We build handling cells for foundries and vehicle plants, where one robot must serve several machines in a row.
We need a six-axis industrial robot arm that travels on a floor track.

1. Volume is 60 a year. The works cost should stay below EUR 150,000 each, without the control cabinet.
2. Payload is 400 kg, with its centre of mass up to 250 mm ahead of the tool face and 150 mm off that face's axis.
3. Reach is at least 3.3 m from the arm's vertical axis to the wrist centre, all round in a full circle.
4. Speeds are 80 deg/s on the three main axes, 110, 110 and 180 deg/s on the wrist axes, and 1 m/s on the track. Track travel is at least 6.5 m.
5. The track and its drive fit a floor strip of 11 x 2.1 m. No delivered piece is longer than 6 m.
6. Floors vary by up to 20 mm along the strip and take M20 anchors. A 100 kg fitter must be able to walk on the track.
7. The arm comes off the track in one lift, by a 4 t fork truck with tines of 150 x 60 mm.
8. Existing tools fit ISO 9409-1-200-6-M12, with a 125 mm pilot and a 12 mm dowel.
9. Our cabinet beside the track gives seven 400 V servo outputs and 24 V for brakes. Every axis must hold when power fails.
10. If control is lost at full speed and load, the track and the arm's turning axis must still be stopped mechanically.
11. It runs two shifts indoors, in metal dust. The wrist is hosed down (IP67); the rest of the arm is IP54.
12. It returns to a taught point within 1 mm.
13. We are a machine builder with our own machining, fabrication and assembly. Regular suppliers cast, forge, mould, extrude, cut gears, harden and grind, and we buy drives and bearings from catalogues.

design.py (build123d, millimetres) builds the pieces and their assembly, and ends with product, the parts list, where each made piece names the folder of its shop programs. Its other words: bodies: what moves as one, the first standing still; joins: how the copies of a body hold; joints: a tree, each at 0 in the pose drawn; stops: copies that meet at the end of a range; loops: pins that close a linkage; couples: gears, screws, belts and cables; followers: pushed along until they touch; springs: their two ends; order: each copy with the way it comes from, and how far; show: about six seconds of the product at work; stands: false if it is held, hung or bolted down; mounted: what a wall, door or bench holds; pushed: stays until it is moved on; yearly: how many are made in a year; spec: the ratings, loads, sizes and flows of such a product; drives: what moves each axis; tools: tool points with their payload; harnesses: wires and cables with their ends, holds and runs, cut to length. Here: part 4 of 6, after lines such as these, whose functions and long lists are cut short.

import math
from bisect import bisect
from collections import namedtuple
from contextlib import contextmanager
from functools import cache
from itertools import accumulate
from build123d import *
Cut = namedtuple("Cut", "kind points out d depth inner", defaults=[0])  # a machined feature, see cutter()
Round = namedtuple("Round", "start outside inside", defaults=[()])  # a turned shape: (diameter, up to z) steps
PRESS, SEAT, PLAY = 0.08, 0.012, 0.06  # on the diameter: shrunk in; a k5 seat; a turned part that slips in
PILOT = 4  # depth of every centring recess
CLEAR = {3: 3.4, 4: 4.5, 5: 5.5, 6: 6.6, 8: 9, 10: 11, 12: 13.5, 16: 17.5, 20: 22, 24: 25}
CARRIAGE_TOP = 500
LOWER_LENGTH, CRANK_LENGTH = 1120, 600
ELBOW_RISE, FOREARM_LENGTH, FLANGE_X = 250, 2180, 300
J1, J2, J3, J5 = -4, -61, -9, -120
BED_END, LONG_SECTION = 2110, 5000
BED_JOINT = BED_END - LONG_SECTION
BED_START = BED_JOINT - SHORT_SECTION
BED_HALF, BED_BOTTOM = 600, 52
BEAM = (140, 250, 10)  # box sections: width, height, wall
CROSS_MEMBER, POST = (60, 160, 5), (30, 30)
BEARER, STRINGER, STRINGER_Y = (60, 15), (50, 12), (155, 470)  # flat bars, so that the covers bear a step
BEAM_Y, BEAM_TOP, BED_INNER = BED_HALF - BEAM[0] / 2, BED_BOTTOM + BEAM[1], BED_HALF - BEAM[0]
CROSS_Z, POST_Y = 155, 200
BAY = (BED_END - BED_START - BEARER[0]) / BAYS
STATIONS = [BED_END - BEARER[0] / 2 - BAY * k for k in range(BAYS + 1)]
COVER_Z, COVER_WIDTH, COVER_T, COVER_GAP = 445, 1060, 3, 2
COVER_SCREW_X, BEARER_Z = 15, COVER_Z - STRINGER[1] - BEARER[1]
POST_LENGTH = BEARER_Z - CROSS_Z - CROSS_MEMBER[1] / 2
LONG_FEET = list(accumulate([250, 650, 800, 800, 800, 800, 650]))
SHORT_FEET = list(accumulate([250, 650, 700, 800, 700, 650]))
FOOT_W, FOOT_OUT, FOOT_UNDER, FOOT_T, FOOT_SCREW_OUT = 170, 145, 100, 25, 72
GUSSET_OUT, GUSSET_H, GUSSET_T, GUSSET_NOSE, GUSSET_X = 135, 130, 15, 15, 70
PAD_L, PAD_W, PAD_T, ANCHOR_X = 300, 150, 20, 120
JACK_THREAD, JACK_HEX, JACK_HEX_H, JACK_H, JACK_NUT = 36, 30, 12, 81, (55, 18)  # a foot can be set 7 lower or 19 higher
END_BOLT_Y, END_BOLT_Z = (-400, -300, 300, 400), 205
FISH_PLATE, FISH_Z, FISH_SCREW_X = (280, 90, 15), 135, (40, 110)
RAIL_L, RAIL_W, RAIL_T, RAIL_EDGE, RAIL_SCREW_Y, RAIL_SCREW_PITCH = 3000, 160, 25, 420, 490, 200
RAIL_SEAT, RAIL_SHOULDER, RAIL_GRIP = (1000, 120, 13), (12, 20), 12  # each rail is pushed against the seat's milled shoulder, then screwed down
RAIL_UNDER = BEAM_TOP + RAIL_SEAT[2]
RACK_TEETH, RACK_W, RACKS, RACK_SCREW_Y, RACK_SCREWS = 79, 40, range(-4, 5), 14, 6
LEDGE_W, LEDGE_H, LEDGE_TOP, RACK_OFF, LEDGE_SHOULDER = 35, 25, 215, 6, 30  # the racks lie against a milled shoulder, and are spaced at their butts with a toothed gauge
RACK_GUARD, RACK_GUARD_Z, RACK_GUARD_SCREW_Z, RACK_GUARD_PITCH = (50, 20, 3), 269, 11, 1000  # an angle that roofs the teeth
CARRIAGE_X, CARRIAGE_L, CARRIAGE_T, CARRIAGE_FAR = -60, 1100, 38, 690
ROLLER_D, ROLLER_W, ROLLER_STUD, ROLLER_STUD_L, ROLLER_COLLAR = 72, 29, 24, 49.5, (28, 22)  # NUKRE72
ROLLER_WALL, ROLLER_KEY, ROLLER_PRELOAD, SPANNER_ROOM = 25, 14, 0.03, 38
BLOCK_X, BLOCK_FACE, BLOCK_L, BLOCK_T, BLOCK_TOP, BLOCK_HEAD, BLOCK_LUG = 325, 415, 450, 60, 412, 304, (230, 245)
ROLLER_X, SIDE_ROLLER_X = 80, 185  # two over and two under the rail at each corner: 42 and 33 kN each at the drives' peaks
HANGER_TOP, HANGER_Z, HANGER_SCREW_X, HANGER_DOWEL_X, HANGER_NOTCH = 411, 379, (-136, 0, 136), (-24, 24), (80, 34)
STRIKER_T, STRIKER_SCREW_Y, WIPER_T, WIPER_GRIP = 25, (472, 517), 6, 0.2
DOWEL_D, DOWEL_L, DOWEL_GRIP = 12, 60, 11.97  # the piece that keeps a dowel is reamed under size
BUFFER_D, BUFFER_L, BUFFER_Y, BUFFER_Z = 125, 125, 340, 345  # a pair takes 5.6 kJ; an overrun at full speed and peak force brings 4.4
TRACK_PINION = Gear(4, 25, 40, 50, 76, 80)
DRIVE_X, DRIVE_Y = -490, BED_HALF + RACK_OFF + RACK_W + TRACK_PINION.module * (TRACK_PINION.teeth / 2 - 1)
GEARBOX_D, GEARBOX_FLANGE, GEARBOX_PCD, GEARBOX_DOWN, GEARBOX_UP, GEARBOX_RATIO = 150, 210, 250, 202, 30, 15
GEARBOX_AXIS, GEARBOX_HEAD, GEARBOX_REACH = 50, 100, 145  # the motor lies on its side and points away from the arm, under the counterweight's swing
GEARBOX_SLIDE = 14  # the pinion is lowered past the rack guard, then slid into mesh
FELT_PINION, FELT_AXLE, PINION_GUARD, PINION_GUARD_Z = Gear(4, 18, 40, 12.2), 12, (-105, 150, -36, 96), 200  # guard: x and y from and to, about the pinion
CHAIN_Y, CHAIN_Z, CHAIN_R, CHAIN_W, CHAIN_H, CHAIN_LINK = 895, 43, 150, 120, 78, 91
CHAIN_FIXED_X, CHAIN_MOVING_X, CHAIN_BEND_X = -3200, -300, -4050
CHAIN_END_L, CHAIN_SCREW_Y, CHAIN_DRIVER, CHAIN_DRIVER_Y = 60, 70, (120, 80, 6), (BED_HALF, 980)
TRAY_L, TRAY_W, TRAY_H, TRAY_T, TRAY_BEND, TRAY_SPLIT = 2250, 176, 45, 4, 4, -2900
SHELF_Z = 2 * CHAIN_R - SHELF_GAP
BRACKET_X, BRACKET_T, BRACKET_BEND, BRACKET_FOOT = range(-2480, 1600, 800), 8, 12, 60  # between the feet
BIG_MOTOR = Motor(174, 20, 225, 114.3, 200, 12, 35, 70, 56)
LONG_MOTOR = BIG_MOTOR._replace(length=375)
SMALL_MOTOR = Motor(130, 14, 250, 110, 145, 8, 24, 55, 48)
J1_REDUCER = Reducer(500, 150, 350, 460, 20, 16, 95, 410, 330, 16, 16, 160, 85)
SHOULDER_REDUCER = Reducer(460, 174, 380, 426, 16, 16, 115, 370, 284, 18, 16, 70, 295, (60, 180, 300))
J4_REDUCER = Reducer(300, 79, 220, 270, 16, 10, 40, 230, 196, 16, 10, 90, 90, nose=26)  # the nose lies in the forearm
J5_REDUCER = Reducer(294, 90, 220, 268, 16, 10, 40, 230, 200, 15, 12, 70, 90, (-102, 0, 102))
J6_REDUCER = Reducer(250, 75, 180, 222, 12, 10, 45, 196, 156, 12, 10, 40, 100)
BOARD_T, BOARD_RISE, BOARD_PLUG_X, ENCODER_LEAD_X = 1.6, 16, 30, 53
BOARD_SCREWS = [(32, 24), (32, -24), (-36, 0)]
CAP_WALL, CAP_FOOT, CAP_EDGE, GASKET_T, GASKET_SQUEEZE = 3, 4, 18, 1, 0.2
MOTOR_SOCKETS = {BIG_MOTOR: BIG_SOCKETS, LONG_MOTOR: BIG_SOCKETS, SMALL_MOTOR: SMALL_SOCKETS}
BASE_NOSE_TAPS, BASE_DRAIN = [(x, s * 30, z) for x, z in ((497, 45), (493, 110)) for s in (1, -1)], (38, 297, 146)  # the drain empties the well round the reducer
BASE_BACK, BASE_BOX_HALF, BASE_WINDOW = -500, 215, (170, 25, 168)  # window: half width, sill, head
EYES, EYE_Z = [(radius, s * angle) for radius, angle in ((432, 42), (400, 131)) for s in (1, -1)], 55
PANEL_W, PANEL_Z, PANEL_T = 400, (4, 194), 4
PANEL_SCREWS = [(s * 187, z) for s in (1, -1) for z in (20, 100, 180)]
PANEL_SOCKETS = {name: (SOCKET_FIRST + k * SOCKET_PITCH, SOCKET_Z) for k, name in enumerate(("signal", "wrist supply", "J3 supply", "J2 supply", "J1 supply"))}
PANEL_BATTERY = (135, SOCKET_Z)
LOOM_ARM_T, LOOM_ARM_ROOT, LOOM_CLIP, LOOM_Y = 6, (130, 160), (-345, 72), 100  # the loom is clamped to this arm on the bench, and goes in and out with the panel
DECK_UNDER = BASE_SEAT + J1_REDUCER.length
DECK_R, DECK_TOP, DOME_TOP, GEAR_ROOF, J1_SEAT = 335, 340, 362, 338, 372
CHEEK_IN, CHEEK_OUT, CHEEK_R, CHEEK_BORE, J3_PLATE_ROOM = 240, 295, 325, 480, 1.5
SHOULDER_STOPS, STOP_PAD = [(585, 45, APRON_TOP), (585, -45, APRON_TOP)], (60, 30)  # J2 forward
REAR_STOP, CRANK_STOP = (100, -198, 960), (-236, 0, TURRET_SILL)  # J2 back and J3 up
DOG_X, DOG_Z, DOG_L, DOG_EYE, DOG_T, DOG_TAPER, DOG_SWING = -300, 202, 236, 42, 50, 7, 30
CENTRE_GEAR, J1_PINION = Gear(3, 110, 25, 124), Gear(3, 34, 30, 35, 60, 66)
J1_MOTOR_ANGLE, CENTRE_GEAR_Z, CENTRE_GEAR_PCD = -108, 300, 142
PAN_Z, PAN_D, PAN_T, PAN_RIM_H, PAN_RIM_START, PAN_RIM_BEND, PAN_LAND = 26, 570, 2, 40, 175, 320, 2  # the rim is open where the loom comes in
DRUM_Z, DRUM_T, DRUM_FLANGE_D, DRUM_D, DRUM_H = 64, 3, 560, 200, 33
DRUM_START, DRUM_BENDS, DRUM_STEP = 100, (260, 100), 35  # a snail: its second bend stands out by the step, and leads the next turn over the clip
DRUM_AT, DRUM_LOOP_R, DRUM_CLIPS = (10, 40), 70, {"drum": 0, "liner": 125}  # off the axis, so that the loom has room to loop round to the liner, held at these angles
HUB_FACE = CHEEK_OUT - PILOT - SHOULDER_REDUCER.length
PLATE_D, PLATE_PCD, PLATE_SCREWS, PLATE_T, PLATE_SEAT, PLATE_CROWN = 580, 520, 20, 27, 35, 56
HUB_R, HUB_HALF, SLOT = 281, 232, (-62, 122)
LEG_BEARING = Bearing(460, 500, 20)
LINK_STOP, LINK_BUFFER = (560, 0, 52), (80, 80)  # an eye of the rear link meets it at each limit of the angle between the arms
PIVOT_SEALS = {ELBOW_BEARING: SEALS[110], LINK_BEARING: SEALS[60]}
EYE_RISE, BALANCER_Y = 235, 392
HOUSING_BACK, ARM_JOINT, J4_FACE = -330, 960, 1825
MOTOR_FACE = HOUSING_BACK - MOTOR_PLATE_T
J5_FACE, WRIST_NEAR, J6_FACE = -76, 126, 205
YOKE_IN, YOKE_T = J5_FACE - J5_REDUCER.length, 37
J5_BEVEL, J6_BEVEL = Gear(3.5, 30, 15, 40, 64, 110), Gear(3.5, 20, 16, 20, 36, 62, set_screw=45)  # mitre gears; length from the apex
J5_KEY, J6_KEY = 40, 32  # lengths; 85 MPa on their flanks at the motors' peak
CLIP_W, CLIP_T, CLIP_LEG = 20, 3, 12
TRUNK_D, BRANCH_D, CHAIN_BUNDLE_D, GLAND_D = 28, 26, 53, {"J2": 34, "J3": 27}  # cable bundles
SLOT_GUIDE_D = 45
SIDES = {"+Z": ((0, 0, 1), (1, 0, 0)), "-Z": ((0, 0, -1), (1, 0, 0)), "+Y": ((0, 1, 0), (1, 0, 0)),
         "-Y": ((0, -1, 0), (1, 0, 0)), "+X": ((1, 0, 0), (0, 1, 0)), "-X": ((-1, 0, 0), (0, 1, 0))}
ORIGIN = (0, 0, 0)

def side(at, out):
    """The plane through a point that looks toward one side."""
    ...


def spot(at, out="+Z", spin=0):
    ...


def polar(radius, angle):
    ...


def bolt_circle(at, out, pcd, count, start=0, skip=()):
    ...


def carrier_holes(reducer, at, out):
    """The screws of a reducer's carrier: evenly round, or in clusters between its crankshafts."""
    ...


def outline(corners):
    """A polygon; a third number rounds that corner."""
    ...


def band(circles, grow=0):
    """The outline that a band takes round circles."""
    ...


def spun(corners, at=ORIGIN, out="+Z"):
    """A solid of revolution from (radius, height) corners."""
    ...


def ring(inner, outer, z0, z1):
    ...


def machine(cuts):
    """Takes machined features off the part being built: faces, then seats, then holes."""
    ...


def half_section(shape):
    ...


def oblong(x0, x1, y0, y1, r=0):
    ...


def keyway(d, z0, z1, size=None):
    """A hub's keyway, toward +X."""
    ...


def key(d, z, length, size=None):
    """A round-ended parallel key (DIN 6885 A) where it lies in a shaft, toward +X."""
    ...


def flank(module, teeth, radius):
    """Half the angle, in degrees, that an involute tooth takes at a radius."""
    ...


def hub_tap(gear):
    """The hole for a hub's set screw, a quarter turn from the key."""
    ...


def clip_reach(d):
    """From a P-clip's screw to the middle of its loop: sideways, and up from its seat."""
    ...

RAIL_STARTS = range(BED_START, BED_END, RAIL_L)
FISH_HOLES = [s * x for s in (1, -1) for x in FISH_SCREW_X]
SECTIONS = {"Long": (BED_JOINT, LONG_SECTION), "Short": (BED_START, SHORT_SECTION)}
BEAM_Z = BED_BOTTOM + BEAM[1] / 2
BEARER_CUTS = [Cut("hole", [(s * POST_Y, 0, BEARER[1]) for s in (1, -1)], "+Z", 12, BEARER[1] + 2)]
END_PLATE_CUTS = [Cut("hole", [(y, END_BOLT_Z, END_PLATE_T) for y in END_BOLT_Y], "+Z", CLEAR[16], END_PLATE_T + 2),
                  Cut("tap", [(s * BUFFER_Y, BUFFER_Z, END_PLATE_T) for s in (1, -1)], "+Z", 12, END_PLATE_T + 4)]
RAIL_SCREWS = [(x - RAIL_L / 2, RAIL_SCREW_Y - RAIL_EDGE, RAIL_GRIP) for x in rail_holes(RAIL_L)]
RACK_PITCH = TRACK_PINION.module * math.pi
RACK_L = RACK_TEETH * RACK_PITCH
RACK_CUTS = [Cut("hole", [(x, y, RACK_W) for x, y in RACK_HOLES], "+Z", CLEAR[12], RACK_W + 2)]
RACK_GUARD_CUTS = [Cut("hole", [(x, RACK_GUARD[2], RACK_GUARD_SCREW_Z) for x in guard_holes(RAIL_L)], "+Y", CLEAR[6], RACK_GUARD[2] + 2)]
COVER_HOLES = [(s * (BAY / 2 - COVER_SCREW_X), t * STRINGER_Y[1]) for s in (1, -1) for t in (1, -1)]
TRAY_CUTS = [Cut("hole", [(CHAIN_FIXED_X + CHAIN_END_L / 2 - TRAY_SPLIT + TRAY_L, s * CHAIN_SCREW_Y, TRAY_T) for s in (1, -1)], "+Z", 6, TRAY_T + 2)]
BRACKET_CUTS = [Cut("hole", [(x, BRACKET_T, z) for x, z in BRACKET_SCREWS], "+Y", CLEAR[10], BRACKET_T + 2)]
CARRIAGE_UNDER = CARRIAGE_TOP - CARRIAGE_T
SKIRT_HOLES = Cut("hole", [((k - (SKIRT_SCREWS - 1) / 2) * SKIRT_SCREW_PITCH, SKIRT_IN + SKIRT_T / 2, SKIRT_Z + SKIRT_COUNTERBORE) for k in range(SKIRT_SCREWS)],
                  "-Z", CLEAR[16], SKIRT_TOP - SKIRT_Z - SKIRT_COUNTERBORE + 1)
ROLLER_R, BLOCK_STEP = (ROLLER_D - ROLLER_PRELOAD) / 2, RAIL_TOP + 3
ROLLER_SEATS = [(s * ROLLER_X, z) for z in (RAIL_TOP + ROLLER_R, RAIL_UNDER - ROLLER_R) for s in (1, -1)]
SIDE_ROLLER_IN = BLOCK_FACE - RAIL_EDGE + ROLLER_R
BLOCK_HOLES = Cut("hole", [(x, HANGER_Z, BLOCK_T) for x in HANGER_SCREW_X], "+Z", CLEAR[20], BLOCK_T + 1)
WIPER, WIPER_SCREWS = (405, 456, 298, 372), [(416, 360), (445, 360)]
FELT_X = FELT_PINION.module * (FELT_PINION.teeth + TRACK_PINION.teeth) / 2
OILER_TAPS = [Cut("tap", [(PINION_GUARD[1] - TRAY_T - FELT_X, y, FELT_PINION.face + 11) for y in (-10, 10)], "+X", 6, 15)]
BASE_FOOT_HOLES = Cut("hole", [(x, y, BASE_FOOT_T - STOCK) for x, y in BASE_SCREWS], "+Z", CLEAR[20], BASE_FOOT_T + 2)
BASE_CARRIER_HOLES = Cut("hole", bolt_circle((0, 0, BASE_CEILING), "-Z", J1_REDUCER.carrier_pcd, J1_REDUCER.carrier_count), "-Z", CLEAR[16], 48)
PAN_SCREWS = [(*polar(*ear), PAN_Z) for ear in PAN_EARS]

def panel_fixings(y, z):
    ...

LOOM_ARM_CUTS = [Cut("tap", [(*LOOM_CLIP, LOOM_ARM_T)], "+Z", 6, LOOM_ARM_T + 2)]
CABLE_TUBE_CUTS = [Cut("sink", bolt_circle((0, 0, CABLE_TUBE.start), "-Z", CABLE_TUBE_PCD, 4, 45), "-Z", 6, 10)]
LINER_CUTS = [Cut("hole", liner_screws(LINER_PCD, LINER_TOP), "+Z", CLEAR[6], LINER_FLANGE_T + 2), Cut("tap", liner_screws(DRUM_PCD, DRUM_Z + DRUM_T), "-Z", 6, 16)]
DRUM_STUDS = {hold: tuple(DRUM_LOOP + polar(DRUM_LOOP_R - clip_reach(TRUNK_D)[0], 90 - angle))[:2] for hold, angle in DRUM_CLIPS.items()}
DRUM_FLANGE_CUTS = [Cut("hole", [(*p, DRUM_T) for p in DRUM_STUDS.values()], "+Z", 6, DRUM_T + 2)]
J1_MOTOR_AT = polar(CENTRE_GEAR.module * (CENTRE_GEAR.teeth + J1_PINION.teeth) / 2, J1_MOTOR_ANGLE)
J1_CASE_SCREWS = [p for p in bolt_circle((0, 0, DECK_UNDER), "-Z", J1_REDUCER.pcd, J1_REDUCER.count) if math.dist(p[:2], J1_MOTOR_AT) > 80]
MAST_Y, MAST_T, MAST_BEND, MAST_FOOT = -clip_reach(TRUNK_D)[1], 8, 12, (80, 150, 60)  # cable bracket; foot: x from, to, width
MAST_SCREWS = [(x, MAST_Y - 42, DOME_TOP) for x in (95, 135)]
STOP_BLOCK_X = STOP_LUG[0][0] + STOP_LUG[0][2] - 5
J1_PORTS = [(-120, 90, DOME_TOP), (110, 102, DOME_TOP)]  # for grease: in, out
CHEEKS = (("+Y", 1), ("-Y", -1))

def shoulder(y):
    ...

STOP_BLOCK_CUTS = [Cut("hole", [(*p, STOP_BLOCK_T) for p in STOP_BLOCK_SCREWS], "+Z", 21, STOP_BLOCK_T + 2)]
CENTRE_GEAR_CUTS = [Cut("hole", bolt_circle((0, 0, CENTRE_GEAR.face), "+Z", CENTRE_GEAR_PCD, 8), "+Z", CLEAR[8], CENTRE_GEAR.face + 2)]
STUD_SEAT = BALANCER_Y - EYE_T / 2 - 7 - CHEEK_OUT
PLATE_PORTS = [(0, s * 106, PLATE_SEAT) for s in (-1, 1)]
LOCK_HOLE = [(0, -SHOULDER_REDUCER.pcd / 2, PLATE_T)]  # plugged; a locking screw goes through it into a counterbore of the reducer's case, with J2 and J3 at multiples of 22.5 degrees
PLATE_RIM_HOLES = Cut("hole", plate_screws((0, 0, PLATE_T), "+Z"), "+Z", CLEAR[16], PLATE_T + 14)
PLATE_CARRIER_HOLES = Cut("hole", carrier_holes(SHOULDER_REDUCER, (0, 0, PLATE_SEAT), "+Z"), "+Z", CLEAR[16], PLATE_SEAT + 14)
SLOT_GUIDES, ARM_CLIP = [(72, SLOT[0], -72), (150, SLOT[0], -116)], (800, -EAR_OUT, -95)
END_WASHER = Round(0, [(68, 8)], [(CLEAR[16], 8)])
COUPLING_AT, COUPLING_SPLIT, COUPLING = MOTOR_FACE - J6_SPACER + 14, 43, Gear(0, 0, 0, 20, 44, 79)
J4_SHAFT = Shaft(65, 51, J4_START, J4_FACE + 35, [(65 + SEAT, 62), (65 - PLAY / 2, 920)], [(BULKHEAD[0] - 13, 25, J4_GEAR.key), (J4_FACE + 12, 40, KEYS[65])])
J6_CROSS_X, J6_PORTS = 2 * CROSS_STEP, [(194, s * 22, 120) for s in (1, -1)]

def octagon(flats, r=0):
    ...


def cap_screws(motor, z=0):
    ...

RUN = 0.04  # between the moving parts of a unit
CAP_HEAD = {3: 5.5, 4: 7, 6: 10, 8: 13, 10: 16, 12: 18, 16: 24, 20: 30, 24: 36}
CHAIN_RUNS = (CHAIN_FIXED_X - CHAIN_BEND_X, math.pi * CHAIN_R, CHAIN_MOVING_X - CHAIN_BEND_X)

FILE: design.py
@cache
def make_energy_chain(upper):
    """Drawn as it lies, about the middle of its bend: the run that rests in the tray, or the one that goes with the carriage."""
    low, bend, high = CHAIN_RUNS
    path = Wire([Edge.make_line((low, -CHAIN_R), (0, -CHAIN_R)), Edge.make_three_point_arc((0, -CHAIN_R), (-CHAIN_R, 0), (0, CHAIN_R)), Edge.make_line((0, CHAIN_R), (high, CHAIN_R))])
    count = round(sum(CHAIN_RUNS) / CHAIN_LINK)
    along = lambda t: Plane(path @ t, x_dir=path % t, z_dir=(0, 0, 1)).location
    with BuildSketch() as cheek:
        add(band([(0, 0, CHAIN_R + CHAIN_H / 2), (2 * high, 0, CHAIN_R + CHAIN_H / 2)]))
        add([band([(0, 0, CHAIN_R - CHAIN_H / 2), (2 * high, 0, CHAIN_R - CHAIN_H / 2)]), oblong(low, 3 * high, -400, 0), oblong(high, 3 * high, 0, 400)], mode=Mode.SUBTRACT)
        add([along(k / count) * outline([(0, s * 14), (7, s * 45), (-7, s * 45)]) for k in range(1, count) for s in (1, -1)], mode=Mode.SUBTRACT)
    with BuildPart() as chain:
        for z in (-CHAIN_W / 2, CHAIN_W / 2 - 12):
            extrude(Plane.XY.offset(z) * cheek.face(), 12, dir=(0, 0, 1))
        add([along((k + 0.5) / count) * Solid.make_box(30, 7, CHAIN_W - 12, Plane((-15, y, 6 - CHAIN_W / 2))) for k in range(count) for y in (2 - CHAIN_H / 2, CHAIN_H / 2 - 9)])
        extrude(oblong(0, 2 * high, 0, 400), CHAIN_W, both=True, mode=Mode.INTERSECT if upper else Mode.SUBTRACT)
    return chain.part


def rotor_profile(motor, gap):
    """Shaft, front bearing, magnets, brake disc, rear bearing and the encoder's magnet."""
    r, big, back = (motor.shaft + SEAT) / 2 + gap, 0.27 * motor.square + gap, -motor.length
    steps = [(r, PILOT), (r, -8 + gap), (1.8 * r, -8 + gap), (1.8 * r, -26), (big, -40), (big, back + 90), (r, back + 80), (r, back + 56), (big, back + 56),
             (big, back + 48), (r, back + 48), (r, back + 24), (1.5 * r, back + 24), (1.5 * r, back + 8 - gap), (5 + gap, back + 8 - gap)]
    return [*steps, (5 + gap, back - BOARD_RISE + 2.5), (0, back - BOARD_RISE + 2.5)]


def brake_room(motor):
    return ring(0, 0.78 * motor.square, 28 - motor.length, 76 - motor.length)


@cache
def make_motor_stator(motor):
    half = motor.square / 2
    with BuildPart() as stator:
        extrude(oblong(-half, half, -half, half, 0.09 * motor.square), -motor.flange)
        extrude(octagon(motor.square, 6), -motor.length)
        add(ring(0, motor.pilot - RUN, 0, PILOT))
        for angle, back, d, height in MOTOR_SOCKETS[motor].values():
            add(Rot(0, 0, angle) * spot((half, 0, back - motor.length), "+X") * ring(0, d, -2, height))
        add([Pos(x, y) * ring(0, 7, -motor.length - BOARD_RISE, 1 - motor.length) for x, y in BOARD_SCREWS])
        add([spun([(0, PILOT), *rotor_profile(motor, RUN)]), brake_room(motor)], mode=Mode.SUBTRACT)
        machine([Cut("hole", bolt_circle((0, 0, -motor.flange), "-Z", motor.pcd, 4, 45), "-Z", CLEAR[motor.screw], motor.flange), *motor_taps(motor)])
    return stator.part


def motor_taps(motor):
    return [Cut("tap", cap_screws(motor, -motor.length), "-Z", 4, 12), Cut("tap", [(x, y, -motor.length - BOARD_RISE) for x, y in BOARD_SCREWS], "-Z", 3, 8)]


@cache
def make_motor_rotor(motor):
    with BuildPart() as rotor:
        add(spun([(0, motor.shaft_length), ((motor.shaft + SEAT) / 2, motor.shaft_length), *rotor_profile(motor, 0)[1:]]))
        add(key(motor.shaft, motor.shaft_length / 2 + 4, motor.shaft_length - 20))
    return rotor.part


@cache
def make_motor_brake(motor):
    with BuildPart() as brake:
        add(brake_room(motor))
        add([ring(0, motor.shaft + 4, -motor.length, 0), ring(0, 0.56 * motor.square, 47.8 - motor.length, 56.2 - motor.length)], mode=Mode.SUBTRACT)
    return brake.part


def carrier_profile(reducer, gap):
    """The carrier's outside: the case's pin ring reaches in between its two main bearings."""
    r, length = reducer.carrier / 2 + gap, reducer.length
    return [(r, 6 - gap), (r, 0.3 * length + gap), (r - 8, 0.35 * length + gap), (r - 8, 0.6 * length - gap), (r, 0.65 * length - gap)]


def case_holes(reducer):
    return bolt_circle((0, 0, reducer.grip), "+Z", reducer.pcd, reducer.count)


def carrier_taps(reducer):
    return [Cut("tap", carrier_holes(reducer, (0, 0, reducer.length), "+Z"), "+Z", reducer.carrier_screw, 2 * reducer.carrier_screw)]


@cache
def make_reducer_case(reducer):
    top, spigot, r = reducer.length - PILOT - 2, (reducer.pilot - RUN) / 2, (reducer.d - PLAY) / 2
    with BuildPart() as case:
        add(spun([(spigot - 7, 6 - RUN), (spigot - 7, -PILOT), (spigot, -PILOT), (spigot, 0), (r - 1, 0), (r, 3), (r, top - 3), (r - 3, top),
                  (reducer.carrier / 2 + RUN, top), *carrier_profile(reducer, RUN)[::-1]]))
        if reducer in (SHOULDER_REDUCER, J5_REDUCER):  # a cover keeps the grease in on the arm's side, and stops the input's end float
            add([ring(0, reducer.pilot - 4, -PILOT, PILOT), ring(0, reducer.hub / 2, 0, 9.5)])
        if reducer.nose:
            add(ring(reducer.hub + 30, 2 * spigot, -reducer.nose, 1 - PILOT))
        machine([Cut("face", case_holes(reducer), "+Z", CAP_HEAD[reducer.screw] + 2, reducer.length), Cut("hole", case_holes(reducer), "+Z", CLEAR[reducer.screw], reducer.grip)])
    return case.part


def input_profile(reducer, gap, start, end):
    r, middle = reducer.hub / 2 + gap, reducer.length / 2
    return [(r, start), (r, middle - 10 - gap), (r + 8, middle - 10 - gap), (r + 8, middle + 10 + gap), (r, middle + 10 + gap), (r, end)]


@cache
def make_reducer_carrier(reducer, closed=False):
    end = reducer.length - 8 if closed else reducer.length
    with BuildPart() as carrier:
        add(spun([(0, 6), *carrier_profile(reducer, -RUN / 2)[1:], (reducer.carrier / 2 - RUN / 2, reducer.length), (0, reducer.length)]))
        add(ring(0, reducer.carrier - RUN, 6, 0.3 * reducer.length - RUN / 2))
        add(spun([(0, 0), *input_profile(reducer, RUN, 0, end), (0, end)]), mode=Mode.SUBTRACT)
        machine(carrier_taps(reducer))
    return carrier.part


J1_INPUT_TAPS = [Cut("tap", bolt_circle((0, 0, DECK_UNDER - CENTRE_GEAR_Z), "-Z", CENTRE_GEAR_PCD, 8), "-Z", 8, 18)]


@cache
def make_j1_input():
    seat, end = DECK_UNDER - CENTRE_GEAR_Z, J1_REDUCER.length - 5
    with BuildPart() as sun:
        add(spun([(57, seat - 8), (CENTRE_GEAR.bore / 2, seat - 8), (CENTRE_GEAR.bore / 2, seat), *input_profile(J1_REDUCER, 0, seat, end), (57, end)]))
        machine(J1_INPUT_TAPS)
    return sun.part


@cache
def make_shoulder_input():
    end = SHOULDER_REDUCER.length + PLATE_SEAT - 4
    with BuildPart() as sun:
        add(spun([(0, 10), *input_profile(SHOULDER_REDUCER, 0, 10, end), (0, end)]))
        add([ring(0, BIG_MOTOR.shaft + PLAY, end - BIG_MOTOR.shaft_length, end), keyway(BIG_MOTOR.shaft, end - BIG_MOTOR.shaft_length, end)], mode=Mode.SUBTRACT)
    return sun.part


@cache
def make_j4_input():
    start, end, deep = -12, J4_REDUCER.length - 5, J4_SHAFT.end - J4_FACE + 3
    with BuildPart() as sun:
        add(spun([(J4_SHAFT.bore / 2, start), *input_profile(J4_REDUCER, 0, start, end), (J4_SHAFT.bore / 2, end)]))
        add([ring(0, J4_SHAFT.d + PLAY / 2, start, deep), keyway(J4_SHAFT.d, start, deep)], mode=Mode.SUBTRACT)
    return sun.part


def stub_input(reducer, body, stub, d, key_length):
    """A reducer's input with a keyed stub for a mitre gear; body and stub: z from and to."""
    with BuildPart() as sun:
        add([spun([(0, body[0]), *input_profile(reducer, 0, *body), (0, body[1])]), ring(0, d + SEAT, *stub)])
        add(key(d, sum(stub) / 2, key_length))
    return sun.part


@cache
def make_j5_input():
    seat = -YOKE_IN - J5_BEVEL.length
    return stub_input(J5_REDUCER, (10, seat), (seat, seat + J5_KEY + 4), J5_BEVEL.bore, J5_KEY)


@cache
def make_j6_input():
    seat = J6_CROSS_X + J6_BEVEL.length - J6_FACE
    return stub_input(J6_REDUCER, (seat, J6_REDUCER.length - 10), (seat - J6_KEY - 3, seat), J6_BEVEL.bore, J6_KEY)


@cache
def make_mitre_gear(gear):
    """Its apex is the origin."""
    m, r, c = gear.module, gear.module * gear.teeth / 2, math.sqrt(0.5)
    inner = 1 - gear.face * c / r

    def flank_point(height, tooth, hand, z):
        thick = (r / c + height) * flank(m, gear.teeth / c, r / c + height)
        return (*polar(z * (r + height * c) / (r - height * c), 360 * tooth / gear.teeth + hand * thick / (r + height * c)), z)

    sections = [Wire.make_polygon([flank_point(h * m, k, hand, z) for k in range(gear.teeth) for hand in (-1, 1) for h in (-1.25, -0.6, 0, 0.5, 1)[::-hand]]) for z in (0.55 * r, 1.2 * r)]
    tip, foot = (r + m * c, r - m * c), (r - 2 * m * c, r + 2 * m * c)
    with BuildPart() as wheel:
        add(Solid.make_loft(sections, ruled=True))
        add(spun([(0, inner * foot[1]), (inner * foot[0], inner * foot[1]), (inner * tip[0], inner * tip[1]), tip, foot, (0, foot[1])]), mode=Mode.INTERSECT)
        add(ring(0, gear.hub, foot[1] - 1, gear.length))
        add([ring(0, gear.bore, 0, gear.length), keyway(gear.bore, 0, gear.length)], mode=Mode.SUBTRACT)
        machine([hub_tap(gear)])
    return wheel.part


@cache
def make_shaft_coupling():
    with BuildPart() as coupling:
        revolve(half_section(Round(0, [(COUPLING.hub, COUPLING.length)], [(SMALL_MOTOR.shaft + PLAY, COUPLING_SPLIT), (COUPLING.bore, COUPLING.length)])), Axis.Z)
        add([keyway(SMALL_MOTOR.shaft, 0, COUPLING_SPLIT), keyway(COUPLING.bore, COUPLING_SPLIT, COUPLING.length)], mode=Mode.SUBTRACT)
        machine([hub_tap(COUPLING)])
    return coupling.part


PINION_DROP = CARRIAGE_TOP - LEDGE_TOP
GEARBOX_INPUT = (0, GEARBOX_REACH, GEARBOX_AXIS)
GEARBOX_TAPS = [Cut("tap", bolt_circle(GEARBOX_INPUT, "+Y", BIG_MOTOR.pcd, 4, 45), "+Y", 12, 25)]
GEARBOX_SEAT = 12
OUTPUT_TAPS = [Cut("tap", [(0, 0, 1 - PINION_DROP)], "-Z", 16, 36)]  # DIN 332 centre


def output_profile(gap):
    r, collar, shoulder_z = (TRACK_PINION.bore + SEAT) / 2 + gap, 31 + gap, TRACK_PINION.length - PINION_DROP
    return [(0, 1 - PINION_DROP), (r, 1 - PINION_DROP), (r, shoulder_z), (collar, shoulder_z), (collar, 20 - GEARBOX_DOWN - gap),
            (45 + gap, 20 - GEARBOX_DOWN - gap), (45 + gap, -130), (60 + gap, -130), (60 + gap, -80 + gap), (20 + gap, -80 + gap), (20 + gap, GEARBOX_AXIS + 30 + gap), (0, GEARBOX_AXIS + 30 + gap)]


def bevel_shaft_profile(gap):
    """Inward from the motor's seat."""
    end = GEARBOX_REACH - 21 + gap
    return [(0, 8), (30 + gap, 8), (30 + gap, 60 - gap), (38 + gap, 60 - gap), (38 + gap, 80 + gap), (30 + gap, 80 + gap), (30 + gap, end), (0, end)]


@cache
def make_gearbox_case():
    seats = bolt_circle((0, 0, GEARBOX_SEAT), "+Z", GEARBOX_PCD, 4, 45)
    seat, half = spot(GEARBOX_INPUT, "-Y"), BIG_MOTOR.square / 2
    with BuildPart() as case:
        extrude(oblong(-GEARBOX_FLANGE / 2, GEARBOX_FLANGE / 2, -GEARBOX_FLANGE / 2, GEARBOX_FLANGE / 2, 8), GEARBOX_UP)
        add(spun([(0, -GEARBOX_DOWN), (55, -GEARBOX_DOWN), (GEARBOX_D / 2, 40 - GEARBOX_DOWN), (GEARBOX_D / 2, 1), (0, 1)]))
        add([ring(0, GEARBOX_D - 20, 1, GEARBOX_HEAD), seat * ring(0, 2 * GEARBOX_AXIS - 4, 1, GEARBOX_REACH)])
        extrude(side(GEARBOX_INPUT, "-Y") * oblong(-half, half, -half, half, 16), GEARBOX_TAPS[0].depth)
        add([spun(output_profile(RUN)), seat * spun(bevel_shaft_profile(RUN)), seat * ring(0, BIG_MOTOR.pilot, 0, 9)], mode=Mode.SUBTRACT)
        machine([Cut("face", seats, "+Z", 28, GEARBOX_UP), Cut("hole", seats, "+Z", 19, GEARBOX_SEAT), *GEARBOX_TAPS])  # wide holes set the mesh
    return case.part


@cache
def make_gearbox_output():
    with BuildPart() as output:
        add(spun(output_profile(0)))
        add(key(TRACK_PINION.bore, TRACK_PINION.length / 2 - PINION_DROP, TRACK_PINION.length - 10))
        machine(OUTPUT_TAPS)
    return output.part


@cache
def make_gearbox_input():
    deep = BIG_MOTOR.shaft_length + 2
    with BuildPart() as shaft:
        add(spun(bevel_shaft_profile(0)))
        add([ring(0, BIG_MOTOR.shaft + PLAY, 0, deep), keyway(BIG_MOTOR.shaft, 0, deep)], mode=Mode.SUBTRACT)
    return shaft.part


# ================================================================ where every copy goes, in the order of assembly
WORLD = Location()
BASE = Pos(0, 0, CARRIAGE_TOP) * Rot(0, 0, -90)
TURRET = BASE * Rot(0, 0, J1)
LOWER = TURRET * Pos(shoulder(0)) * Rot(0, J2 - 90, 0)
CRANK = TURRET * Pos(shoulder(0)) * Rot(0, -J3, 0)
LINK = CRANK * Pos(-CRANK_LENGTH, 0, 0) * Rot(0, J3 + J2 - 90, 0)
FORE = LOWER * Pos(LOWER_LENGTH, 0, 0) * Rot(0, 90 - J2 - J3, 0) * Pos(0, 0, ELBOW_RISE)
WRIST = FORE * Pos(FOREARM_LENGTH, 0, 0)
YOKE = WRIST * Rot(0, -J5, 0)

PLACES, BODIES, JOINS, SCREWS, MOTORS, ROLLERS, HOLDS, ORDER = {}, {"bed": []}, [], {}, {}, [], {}, []
BENCH = [ORDER]
SCREW_NAMES = {"ISO4762": "Cap screw", "ISO4017": "Hexagon bolt", "ISO7380": "Button screw", "ISO10642": "Countersunk screw", "ISO4026": "Set screw"}


def point(frame, at=ORIGIN):
    return [round(v, 4) for v in (frame * Pos(at)).position]


def direction(frame, way):
    return [round(v, 8) for v in (frame * Pos(SIDES[way][0] if way in SIDES else way)).position - frame.position]


def place(piece, body, location):
    PLACES.setdefault(piece, []).append(location)
    BODIES.setdefault(body, []).append(f"{piece}-{len(PLACES[piece])}")
    return BODIES[body][-1]


def step(copies, frame, way, travel):
    """way: the side of the frame that they come from, or a list of moves from their place outward."""
    how = {"path": [direction(frame, move) for move in way]} if isinstance(way, list) else {"from": direction(frame, way), "travel": travel}
    BENCH[-1].append({"put": copies, **(how if BENCH[-1] else {})})


def put(piece, body, location, way="+Z", travel=100, **joins):
    """One copy; joins name what it is welded or pressed to."""
    copy = place(piece, body, location)
    step([copy], location, way, travel)
    JOINS.extend([copy, other, kind] for kind, others in joins.items() for other in ([others] if isinstance(others, str) else others))
    return copy


def put_unit(name, parts, location, way="+Z", travel=100):
    """The parts of a bought unit, each on its own body."""
    copies = [place(f"{name} {part}", body, location * Rot(0, 0, spin[0] if spin else 0)) for part, body, *spin in parts]
    step(copies, location, way, travel)
    return copies


@contextmanager
def group(name, frame, way, travel=100):
    BENCH.append([])
    yield
    steps = BENCH.pop()
    BENCH[-1].append({"group": name, "steps": steps})
    step([f"@{name}"], frame, way, travel)


def screw(m, length, body, frame, points, out="+Z", lift=0, standard="ISO4762", aside=0):
    """Screws whose heads bear so far above the points; aside: each first comes in under an overhang, so far radially or by this move."""
    piece = f"{SCREW_NAMES[standard]} M{m}x{length}"
    SCREWS[piece] = f"{standard} M{m}x{length}"
    copies, up = [place(piece, body, frame * spot(p, out) * Pos(0, 0, lift)) for p in points], Vector(SIDES[out][0])
    if not aside:
        return step(copies, frame, out, length + 2)
    if isinstance(aside, tuple):
        return step(copies, frame, [tuple(up * (length + m)), aside], 0)
    for copy, p in zip(copies, map(Vector, points)):
        step([copy], frame, [tuple(up * (length + 5)), tuple((p - up * p.dot(up)).normalized() * aside)], 0)


def dowels(body, frame, points, top, seat):
    for x, y in points:
        put("Dowel pin", body, frame * Pos(x, y, top - DOWEL_L), press=seat)


def end_washer(body, location):
    put("End washer", body, location)
    screw(16, 35, body, location, [(0, 0, END_WASHER.outside[0][1])])


def grease(body, frame, ports, out="+Z"):
    for piece, at in zip(("Grease nipple", "Grease plug"), ports):
        put(piece, body, frame * spot(at, out), travel=12)


def keyed(piece, sizes, body, location, way="-Z", travel=100):
    """A hub that goes over a key, and is kept in its place by a set screw."""
    (_, _, z), m = hub_tap(sizes).points[0], hub_tap(sizes).d
    length = min(m + 2, (sizes.hub - sizes.bore) // 2)
    with group(f"{piece} {len(PLACES.get(piece, [])) + 1}", location, way, travel):
        copy = put(piece, body, location)
        screw(m, length, body, location, [(0, sizes.bore / 2, z)], "+Y", length, "ISO4026")
    return copy


def bearing(name, location, outer, inner, way="+Z", travel=60):
    """outer, inner: the body of each ring, the copy that it is fast to, if any, and how, if not pressed."""
    rings = put_unit(name, [("outer ring", outer[0]), ("inner ring", inner[0])], location, way, travel)
    JOINS.extend([copy, *seat[1:], "press"][:3] for copy, seat in zip(rings, (outer, inner)) if seat[1:])
    return rings


def clip(hold, d, body, frame, at, out, spin=0, on_stud=False):
    location = frame * spot(at, out, spin)
    copy = put(f"P-clip {d}", body, location, travel=20 if on_stud else 12)
    if on_stud:
        put("Lock nut M6", body, location * Pos(0, 0, CLIP_T - 0.5), travel=20)
    else:
        screw(6, 10, body, frame, [at], out, CLIP_T - 0.5)
    HOLDS[hold] = {"by": copy, "at": point(location, (0, *clip_reach(d))), "along": direction(location, "+X")}


def servo(axis, motor, body, rotor_body, location, spin=0, pinion=None, through=0):
    """A motor with its encoder board and cap, and perhaps a pinion (name, sizes, z of its teeth's far face), screwed to its seat."""
    size, cap = {BIG_MOTOR: ("Large", "Large"), LONG_MOTOR: ("Long", "Large"), SMALL_MOTOR: ("Small", "Small")}[motor]
    back = location * spot((0, 0, -motor.length), "-Z")
    with group(f"{axis} motor", location, "-Z", motor.shaft_length + 30):
        stator, rotor, _ = put_unit(f"{size} motor", [("stator", body), ("rotor", rotor_body, spin), ("brake", body)], location)
        gear = pinion and keyed(*pinion[:2], rotor_body, location * Rot(0, 0, spin) * spot((0, 0, pinion[2]), "-Z"))
        board = put("Encoder board", body, back * spot((0, 0, BOARD_RISE + BOARD_T), "-Z"), "-Z", 30)
        screw(3, 8, body, back, [(x, y, BOARD_RISE + BOARD_T) for x, y in BOARD_SCREWS])
        put(f"{cap} cap gasket", body, back, "+Z", 40)
        lid = back * Pos(0, 0, GASKET_T - GASKET_SQUEEZE)
        put(f"{cap} encoder cap", body, lid, "+Z", 40)
        screw(4, 12, body, lid, cap_screws(motor, CAP_FOOT))
    screw(motor.screw, (30 if motor is SMALL_MOTOR else 40) + through, body, location, bolt_circle((0, 0, -motor.flange), "-Z", motor.pcd, 4, 45), "-Z")
    MOTORS[axis] = {"stator": stator, "rotor": rotor, "board": board, "pinion": gear, "at": location, "size": motor}


def reducer_screws(reducer, body, location, holes=None):
    screw(reducer.screw, reducer.grip + 25 if reducer.screw == 16 else 60, body, location, holes or case_holes(reducer))


def pivot(name, size, frame, fork, fork_body, eye, eye_body, seat, face, cap_cuts, cap_length):
    """A pin that is shrunk into an eye and runs in a pair of taper rollers in a fork; z is its axis."""
    pin = put(f"{name} pin", eye_body, frame, "+Z", 700 if name == "Elbow" else 210, press=eye)
    for out in ("+Z", "-Z"):
        end = frame * spot(ORIGIN, out)
        seal, reach = PIVOT_SEALS[size], 300 if name == "Elbow" else 60
        put(f"Shaft seal {seal.bore}", fork_body, end * Pos(0, 0, seat - seal.width), travel=reach, press=fork)
        put(f"{name} spacer", eye_body, end, travel=reach)
        bearing(f"{name} bearing", end * Pos(0, 0, seat), (fork_body, fork), (eye_body,), travel=reach)
        put(f"{name} lock nut", eye_body, end * Pos(0, 0, seat + size.width), travel=260 if name == "Elbow" else 25)
        with group(f"{pin} cap {out}", end, "+Z", 240 if name == "Elbow" else 15):
            cap = put(f"{name} cap", fork_body, end * Pos(0, 0, face))
            if name == "Elbow":
                put("Shaft seal 70", fork_body, end * Pos(0, 0, face), "-Z", 20, press=cap)
        screw(8, cap_length, fork_body, end * Pos(0, 0, face), cap_cuts[0].points, standard="ISO10642")


# ---- the bed: two weldments on levelling feet
BED_SIDES = (WORLD, Rot(0, 0, 180))  # near, far
FEET = []
for (title, (start, length)), feet, joint in zip(SECTIONS.items(), (LONG_FEET, SHORT_FEET), ("-X", "+X")):
    with group(f"{title} bed section", WORLD, "-X", 500):
        beams = [put(f"{title} {name} beam", "bed", Pos(start, s * BEAM_Y, BEAM_Z)) for name, s in (("near", -1), ("far", 1))]
        for beam, s, turn in zip(beams, (-1, 1), BED_SIDES[::-1]):
            for out, t in CHEEKS:
                inside = (BED_JOINT - SIDES[joint][0][0] * sum(FISH_SCREW_X) / 2, s * BEAM_Y - t * (BEAM[0] / 2 - BEAM[2]), FISH_Z)
                put("Nut plate", "bed", spot(inside, out), joint, 150, weld=beam)
            for x in range(start, start + length, RAIL_SEAT[0]):
                put("Rail seat", "bed", Pos(x + RAIL_SEAT[0] / 2, 0, BEAM_TOP) * turn * Pos(0, BED_INNER), weld=beam)
        for x in (x for x in STATIONS if start < x < start + length):
            member = put("End member" if x in (STATIONS[0], STATIONS[-1]) else "Cross member", "bed", Pos(x, -BED_INNER, CROSS_Z) * Rot(0, 0, 90), "+Z", 260, weld=beams)
            for s in (-1, 1):
                put("Cover post", "bed", Pos(x, s * POST_Y, BEARER_Z - POST_LENGTH), weld=member)
        for beam, turn in zip(beams, BED_SIDES):
            for x in feet:
                foot = Pos(start + x, 0) * turn * Pos(0, -BED_HALF - FOOT_SCREW_OUT)
                sole = put("Foot plate", "bed", foot * Pos(0, 0, BED_BOTTOM - FOOT_T), "-Z", 30, weld=beam)
                for s in (1, -1):
                    put("Gusset", "bed", foot * spot((s * GUSSET_X + GUSSET_T / 2, FOOT_SCREW_OUT, BED_BOTTOM), "-X", 180), "+X", 150, weld=[beam, sole])
                FEET.append(foot)
        for k in (k for k in RACKS if (k >= 0) == (title == "Long")):
            put("Rack ledge", "bed", Pos(BED_JOINT + k * RACK_L, BED_HALF, LEDGE_TOP - LEDGE_H), "+Y", weld=beams[1])
step([place("Levelling bush", "bed", foot * Pos(0, 0, PAD_T)) for foot in FEET], WORLD, "+Z", 45)
step([place("Levelling nut", "bed", foot * Pos(0, 0, BED_BOTTOM)) for foot in FEET], WORLD, "+Z", 55)
for foot in FEET:
    put("Floor pad", "bed", foot, "-Y", 200)
screw(20, 100, "bed", WORLD, [foot.position for foot in FEET], lift=PAD_T + JACK_H, standard="ISO4017")
for y, out in ((-BED_HALF, "-Y"), (-BED_INNER, "+Y"), (BED_INNER, "-Y"), (BED_HALF, "+Y")):
    put("Fish plate", "bed", spot((BED_JOINT, y, FISH_Z), out))
    screw(16, 45, "bed", WORLD, [(BED_JOINT + x, y, FISH_Z) for x in FISH_HOLES], out, FISH_PLATE[2], "ISO4017")
for turn in BED_SIDES:
    for x in RAIL_STARTS:
        rail = Pos(x + RAIL_L / 2, 0, RAIL_UNDER) * turn * Pos(0, RAIL_EDGE)
        put("Rail", "bed", rail)
        screw(16, 35, "bed", rail, RAIL_SCREWS)
for k in RACKS:
    rack = Pos(BED_JOINT + k * RACK_L, BED_HALF + RACK_OFF, LEDGE_TOP)
    put("Rack", "bed", rack, "+Y")
    screw(12, 60, "bed", rack, RACK_CUTS[0].points)

for x in RAIL_STARTS:
    guard = Pos(x, BED_HALF, RACK_GUARD_Z)
    put("Rack guard", "bed", guard, "+Y")
    screw(6, 10, "bed", guard, RACK_GUARD_CUTS[0].points, "+Y", standard="ISO7380")
for title, (start, length) in reversed(SECTIONS.items()):  # the frames roof the rails, so they are screwed on after them
    frames = [Pos(x, 0, BEARER_Z) * Rot(0, 0, 90) for x in STATIONS if start < x < start + length]
    with group(f"{title} cover frame", WORLD, "+Z"):
        bearers = [put("Cover bearer", "bed", at) for at in frames]
        for y in (s * y for y in STRINGER_Y for s in (1, -1)):
            put(f"{title} stringer", "bed", Pos(0, y, BEARER_Z + BEARER[1]), weld=bearers)
    screw(10, 30, "bed", WORLD, [point(at, p) for at in frames for p in BEARER_CUTS[0].points])
for x in STATIONS[1:]:
    cover = Pos(x + BAY / 2, 0, COVER_Z)
    put("Tread cover", "bed", cover)
    screw(6, 10, "bed", cover, [(*p, COVER_T) for p in COVER_HOLES], standard="ISO7380")
with group("Chain anchor", WORLD, "+Z"):
    anchor = Pos(TRAY_SPLIT - TRAY_L, CHAIN_Y)
    tray = put("Chain tray", "bed", anchor)
    for x, y, _ in TRAY_CUTS[0].points:
        put("Clinch stud", "bed", anchor * Pos(x, y), "-Z", 25, press=tray)
put("Chain tray", "bed", anchor * Pos(-TRAY_L - 1, 0))
for k, piece in enumerate(("Run-on tray", "Chain tray")):  # the shelf that the chain's upper run glides on
    start = TRAY_SPLIT + k * (TRAY_L + 1)
    brackets = [Pos(x, BED_HALF) for x in BRACKET_X if start < x < start + TRAY_L]
    with group(f"Chain shelf {k + 1}", WORLD, "+Y"):
        tray = put(piece, "bed", Pos(start, CHAIN_Y, SHELF_Z))
        for at in brackets:
            put("Shelf bracket", "bed", at, "-Z", weld=tray)
    screw(10, 20, "bed", WORLD, [point(at, p) for at in brackets for p in BRACKET_CUTS[0].points], "+Y")

# ---- the carriage rolls on from the right-hand end
DRIVE, OILER = Pos(DRIVE_X, DRIVE_Y, CARRIAGE_TOP), Pos(DRIVE_X + FELT_X, DRIVE_Y, LEDGE_TOP)
TRACK_MOTOR = DRIVE * spot(GEARBOX_INPUT, "-Y")
PINION_SPIN = -90 - (DRIVE_X - BED_JOINT) % RACK_PITCH / RACK_PITCH * 360 / TRACK_PINION.teeth
with group("Carriage", WORLD, "+X", BED_END + CARRIAGE_L):
    deck = put("Carriage plate", "carriage", Pos(0, 0, CARRIAGE_UNDER))
    put("Chain driver", "carriage", Pos(CHAIN_MOVING_X + CHAIN_END_L / 2, CHAIN_DRIVER_Y[0], CARRIAGE_UNDER - CHAIN_DRIVER[1] / 2) * Rot(0, 0, 90), "-Z", weld=deck)
    put("Pinion guard", "carriage", DRIVE * spot((sum(PINION_GUARD[:2]) / 2, PINION_GUARD[3], PINION_GUARD_Z - CARRIAGE_TOP), "-Y", 90), "-X", weld=deck)
    hangers = []
    for turn in BED_SIDES:
        hangers.append(put("Roller hanger", "carriage", Pos(CARRIAGE_X, 0) * turn, "-Z", 120))
        screw(16, 120, "carriage", Pos(CARRIAGE_X, 0) * turn, SKIRT_HOLES.points, "-Z")
    for k, (n, s) in enumerate((n, s) for n in (0, 1) for s in (1, -1)):
        block = Pos(CARRIAGE_X, 0) * BED_SIDES[n] * spot((s * BLOCK_X, BLOCK_FACE, 0), "-Y")
        with group(f"Roller block {k + 1}", block, "+Z"):
            put("Roller block", "carriage", block)
            for seat in [*(spot((x, y, 0), "-Z") for x, y in ROLLER_SEATS), spot((s * SIDE_ROLLER_X, BLOCK_STEP, SIDE_ROLLER_IN), "-Y")]:
                name = f"roller {len(ROLLERS) + 1}"
                _, tyre = put_unit("Track roller", [("stud", "carriage"), ("ring", name)], block * seat, travel=ROLLER_STUD_L + 5)
                put("Roller nut", "carriage", block * seat * spot((0, 0, -ROLLER_WALL), "-Z"), travel=50)
                ROLLERS.append((name, block * seat, tyre, f"Rail-{len(RAIL_STARTS) * (n + 1)}"))
        screw(20, 100, "carriage", block, BLOCK_HOLES.points[::2])
        screw(20, 65, "carriage", block, [(0, HANGER_Z, ROLLER_WALL)])
        dowels("carriage", block, [(x, HANGER_Z) for x in HANGER_DOWEL_X], ROLLER_WALL, hangers[n])
        striker, out = Pos(CARRIAGE_X, 0) * BED_SIDES[n] * spot((s * (BLOCK_X + (BLOCK_L + STRIKER_T) / 2), 0, 0), "+X"), "+Z" if s > 0 else "-Z"
        put("Buffer striker", "carriage", striker * Pos(0, 0, -STRIKER_T / 2), out)
        screw(16, 50, "carriage", striker, [(y, HANGER_Z, 0) for y in STRIKER_SCREW_Y], out, STRIKER_T / 2)
        put("Rail wiper", "carriage", striker * Pos(0, 0, (s * (STRIKER_T + WIPER_T) - WIPER_T) / 2), out)
        screw(6, 16, "carriage", striker, [(*p, 0) for p in WIPER_SCREWS], out, STRIKER_T / 2 + WIPER_T, "ISO7380")
for end in (spot((BED_END, 0, 0), "+X"), spot((BED_START, 0, 0), "-X", 180)):
    with group(f"End plate {len(PLACES.get('End plate', [])) + 1}", end, "+Z", BUFFER_L + 20):
        put("End plate", "bed", end)
        for s in (1, -1):
            put("Track buffer", "bed", end * spot((s * BUFFER_Y, BUFFER_Z, 0), "-Z"), travel=30)
    screw(16, 110, "bed", end, END_PLATE_CUTS[0].points, standard="ISO4017")
    step([place("Nut M16", "bed", end * spot((y, END_BOLT_Z, -CROSS_MEMBER[0]), "-Z")) for y in END_BOLT_Y], end, "-Z", 35)
CHAIN_ENDS = {"fixed": ("bed", Pos(CHAIN_FIXED_X, CHAIN_Y, CHAIN_Z)), "moving": ("carriage", spot((CHAIN_MOVING_X, CHAIN_Y, CHAIN_Z + 2 * CHAIN_R), "-Z"))}
CHAIN_AT = spot((CHAIN_BEND_X, CHAIN_Y, CHAIN_Z + CHAIN_R), "-Y")
ORDER.append({"put": [place("Lower chain run", "bed", CHAIN_AT), place("Upper chain run", "carriage", CHAIN_AT), *[place("Chain end", *end) for end in CHAIN_ENDS.values()]], "in_place": "threaded"})
CHAIN_SCREWS = [(CHAIN_END_L / 2, s * CHAIN_SCREW_Y, 9 - CHAIN_H / 2) for s in (1, -1)]
step([place("Lock nut M6", "bed", CHAIN_ENDS["fixed"][1] * Pos(at)) for at in CHAIN_SCREWS], WORLD, "+Z", 12)
screw(6, 16, *CHAIN_ENDS["moving"], CHAIN_SCREWS)
for k, (name, (body, end)) in enumerate(CHAIN_ENDS.items()):
    HOLDS[name] = {"by": f"Chain end-{k + 1}", "at": point(end, (CHAIN_END_L / 2, 0, 0)), "along": [-1, 0, 0]}

# ---- turret, J1 and base are built upside down, take the loom, and are then set on the carriage
J1_AT = TURRET * spot((0, 0, DECK_UNDER), "-Z")
PANEL = BASE * spot((BASE_BACK, 0, 0), "-X", 180)
J1_STOP = BASE * spot((DOG_X, 0, DOG_Z), "+Z", 180)
DRUM, PAN = TURRET * Pos(0, 0, DRUM_Z), BASE * Pos(0, 0, PAN_Z - PAN_T)
SOCKET_COPIES, LOOM_ARM_AT = {}, BASE * spot((0, LOOM_Y + clip_reach(TRUNK_D)[1] + LOOM_ARM_T, 0), "-Y")
with group("Base and turret", BASE, "+Z"):
    turret = put("Turret", "turret", TURRET)
    put("Shaft seal 110", "turret", TURRET * spot((0, 0, GEAR_ROOF + 12), "-Z"), press=turret)
    with group("J1 reducer", J1_AT, "+Z"):
        put_unit("J1 reducer", [("case", "turret"), ("carrier", "carriage", J1), ("input", "J1 centre gear", -J1_MOTOR_ANGLE)], J1_AT)
        gear = TURRET * spot((0, 0, CENTRE_GEAR_Z), "+Z", J1_MOTOR_ANGLE)
        put("Centre gear", "J1 centre gear", gear)
        screw(8, 40, "J1 centre gear", gear, CENTRE_GEAR_CUTS[0].points)
    screw(16, 120, "turret", TURRET, J1_CASE_SCREWS, "-Z", J1_REDUCER.grip)
    with group("Base", BASE, "-Z"):
        base = put("Base", "carriage", BASE)
        put("Stop dog", "stop dog", J1_STOP)
        put("Stop pin", "carriage", J1_STOP, travel=130, press=base)
    screw(16, 60, "carriage", BASE, BASE_CARRIER_HOLES.points, "-Z")
    put("Cable tube", "carriage", BASE, "-Z", 380)
    screw(6, 20, "carriage", BASE, CABLE_TUBE_CUTS[0].points, "-Z", standard="ISO10642")
    put("Tube liner", "turret", TURRET, travel=320)
    screw(6, 16, "turret", TURRET, LINER_CUTS[0].points, standard="ISO7380")
    with group("Loom drum", DRUM, "-Z"):
        drum_flange = put("Drum flange", "turret", DRUM)
        put("Loom drum", "turret", DRUM * spot((*DRUM_AT, -DRUM_H), "+Z", DRUM_START), "-Z", weld=drum_flange)  # stitch-welded on its inside
        for at in DRUM_FLANGE_CUTS[0].points:
            put("Clinch stud", "turret", DRUM * spot(at, "-Z"), "-Z", 25, press=drum_flange)
    screw(6, 16, "turret", TURRET, LINER_CUTS[1].points, "-Z", DRUM_T, "ISO7380")
    with group("Connector panel", PANEL, "+Z", 200):
        panel = put("Connector panel", "carriage", PANEL)
        put("Loom arm", "carriage", LOOM_ARM_AT, "+X", weld=panel)
        for name, at in {**PANEL_SOCKETS, "battery": PANEL_BATTERY}.items():
            piece = {"signal": "Bulkhead socket", "wrist supply": "Bulkhead socket", "battery": "Battery box"}.get(name, "Power socket")
            SOCKET_COPIES[name] = put(piece, "carriage", PANEL * Pos(*at, PANEL_T))
            screw(4, 8, "carriage", PANEL, [(*p, PANEL_T + 4) for p in panel_fixings(*at)])
        clip("base", TRUNK_D, "carriage", LOOM_ARM_AT, *LOOM_ARM_CUTS[0].points, "+Z", 180)
    screw(6, 16, "carriage", PANEL, [(*p, PANEL_T) for p in PANEL_SCREWS])
    for hold, angle in DRUM_CLIPS.items():
        clip(hold, TRUNK_D, "turret", DRUM, (*DRUM_STUDS[hold], 0), "-Z", 180 + angle, on_stud=True)
    with group("Loom pan", PAN, "-Z"):
        pan = put("Loom pan", "carriage", PAN)
        put("Pan rim", "carriage", PAN * spot((0, 0, PAN_T), "+Z", PAN_RIM_START), weld=pan)  # stitch-welded on its outside
    screw(6, 10, "carriage", BASE, PAN_SCREWS, "-Z", PAN_T, "ISO7380")
screw(20, 65, "carriage", BASE, BASE_FOOT_HOLES.points, aside=400)
for radius, angle in EYES:
    put("Eye bolt", "carriage", BASE * spot((*polar(radius, angle), EYE_Z), "+Z", angle), travel=40)
screw(8, 10, "carriage", BASE, [BASE_DRAIN], "+Y", standard="ISO4026")
put("Cable bracket", "turret", TURRET, travel=30)
screw(8, 20, "turret", TURRET, MAST_SCREWS, lift=MAST_T)
grease("turret", TURRET, J1_PORTS)
for at in (*SHOULDER_STOPS, REAR_STOP, CRANK_STOP):
    put("Shoulder buffer", "turret", TURRET * Pos(at), travel=25)
block = TURRET * spot((STOP_BLOCK_X, 0, 0), "+X")
put("Stop block", "turret", block)
screw(20, 70, "turret", block, STOP_BLOCK_CUTS[0].points)
servo("J1", BIG_MOTOR, "turret", "J1 rotor", TURRET * spot((*J1_MOTOR_AT, J1_SEAT), "-Z", 90), 90 - J1_MOTOR_ANGLE + 180 / J1_PINION.teeth, ("J1 pinion", J1_PINION, J1_SEAT - CENTRE_GEAR_Z + 1))

# ---- the track's drive
with group("Track gearbox", DRIVE, [(0, GEARBOX_SLIDE, 0), (0, 0, PINION_DROP + 40)]):
    parts = put_unit("Track gearbox", [("case", "carriage"), ("output", "track pinion", PINION_SPIN)], DRIVE)
    parts.append(place("Track gearbox input", "track rotor", TRACK_MOTOR))
    put("Track pinion", "track pinion", DRIVE * spot((0, 0, -PINION_DROP), "+Z", PINION_SPIN), "-Z")
    end_washer("track pinion", DRIVE * spot((0, 0, -PINION_DROP), "-Z"))
screw(16, 40, "carriage", DRIVE, bolt_circle((0, 0, GEARBOX_SEAT), "+Z", GEARBOX_PCD, 4, 45))
put_unit("Rack lubricator", [("holder", "carriage"), ("pinion", "felt pinion", 180 + (180 - PINION_SPIN * TRACK_PINION.teeth) / FELT_PINION.teeth)], OILER,
         [(0, 0, -45), (0, 48, 0), (0, 0, -105), (0, 400, 0)])
screw(6, 16, "carriage", OILER, OILER_TAPS[0].points, "+X", TRAY_T)
servo("track", BIG_MOTOR, "carriage", "track rotor", TRACK_MOTOR)

# ---- shoulder: the lower arm and the crank hang between the cheeks, and the drives come in from both sides
with group("Lower arm and crank", TURRET, "+Z", 700):
    lower_arm = put("Lower arm", "lower arm", LOWER)
    for at in SLOT_GUIDES:  # the loom is drawn through these, and out again, with no tool in the slot
        put(f"Cable guide {SLOT_GUIDE_D}", "lower arm", LOWER * spot(at, "+Y", 207), travel=12)
        screw(6, 10, "lower arm", LOWER, [at], "+Y", CLIP_T - 0.5)
    put("Link buffer", "lower arm", LOWER * Pos(LINK_STOP), travel=30)
    bearing("Leg bearing", LOWER * spot((0, HUB_HALF - LEG_BEARING.width - 5, 0), "+Y"), ("lower arm", lower_arm, "glue"), ("crank",))
    crank = put("Crank", "crank", CRANK, "-Z", 560)
SHOULDER_SIDES = {"J2": ("lower arm", TURRET * spot(shoulder(-CHEEK_OUT), "-Y"), 90 - J2), "J3": ("crank", TURRET * spot(shoulder(CHEEK_OUT), "+Y", 180), -J3)}
for axis, (body, cheek, spin) in SHOULDER_SIDES.items():
    seat = cheek * Pos(0, 0, HUB_FACE - CHEEK_OUT)
    put_unit("Shoulder reducer", [("case", body, spin), ("carrier", "turret"), ("input", f"{axis} rotor", -90)], seat, travel=200)
    reducer_screws(SHOULDER_REDUCER, body, seat * Rot(0, 0, spin))
    with group(f"{axis} plate", cheek, "+Z"):
        disc = put("Shoulder plate", "turret", cheek)
        put("Balancer stud", "turret", cheek * Pos(0, EYE_RISE, STUD_SEAT), press=disc)
        grease("turret", cheek, PLATE_PORTS)
        screw(24, 30, "turret", cheek, LOCK_HOLE, standard="ISO4026")
        
    screw(16, 65, "turret", cheek, PLATE_CARRIER_HOLES.points)
    screw(16, 55, "turret", cheek, PLATE_RIM_HOLES.points)
    servo(axis, LONG_MOTOR if axis == "J3" else BIG_MOTOR, "turret", f"{axis} rotor", cheek * spot((0, 0, PLATE_SEAT), "-Z", 90))

# ---- forearm and wrist are built on a bench
SHAFTS, MOTOR_SEAT, CASE_AT = FORE * spot(ORIGIN, "+X"), FORE * spot((MOTOR_FACE, 0, 0), "+X"), YOKE * spot(ORIGIN, "+Y")
J4_AT, J5_AT, J6_AT = SHAFTS * Pos(0, 0, J4_FACE), WRIST * spot((0, J5_FACE, 0), "-Y"), YOKE * spot((J6_FACE, 0, 0), "+X")
LARGE_MITRE, SMALL_MITRE = ("Large mitre gear", J5_BEVEL), ("Small mitre gear", J6_BEVEL)
CROSS_SPIN = 180 / J6_BEVEL.teeth + J5
CROSS_AT = [CASE_AT * Pos(x, 0) for x in (0, J6_CROSS_X)]
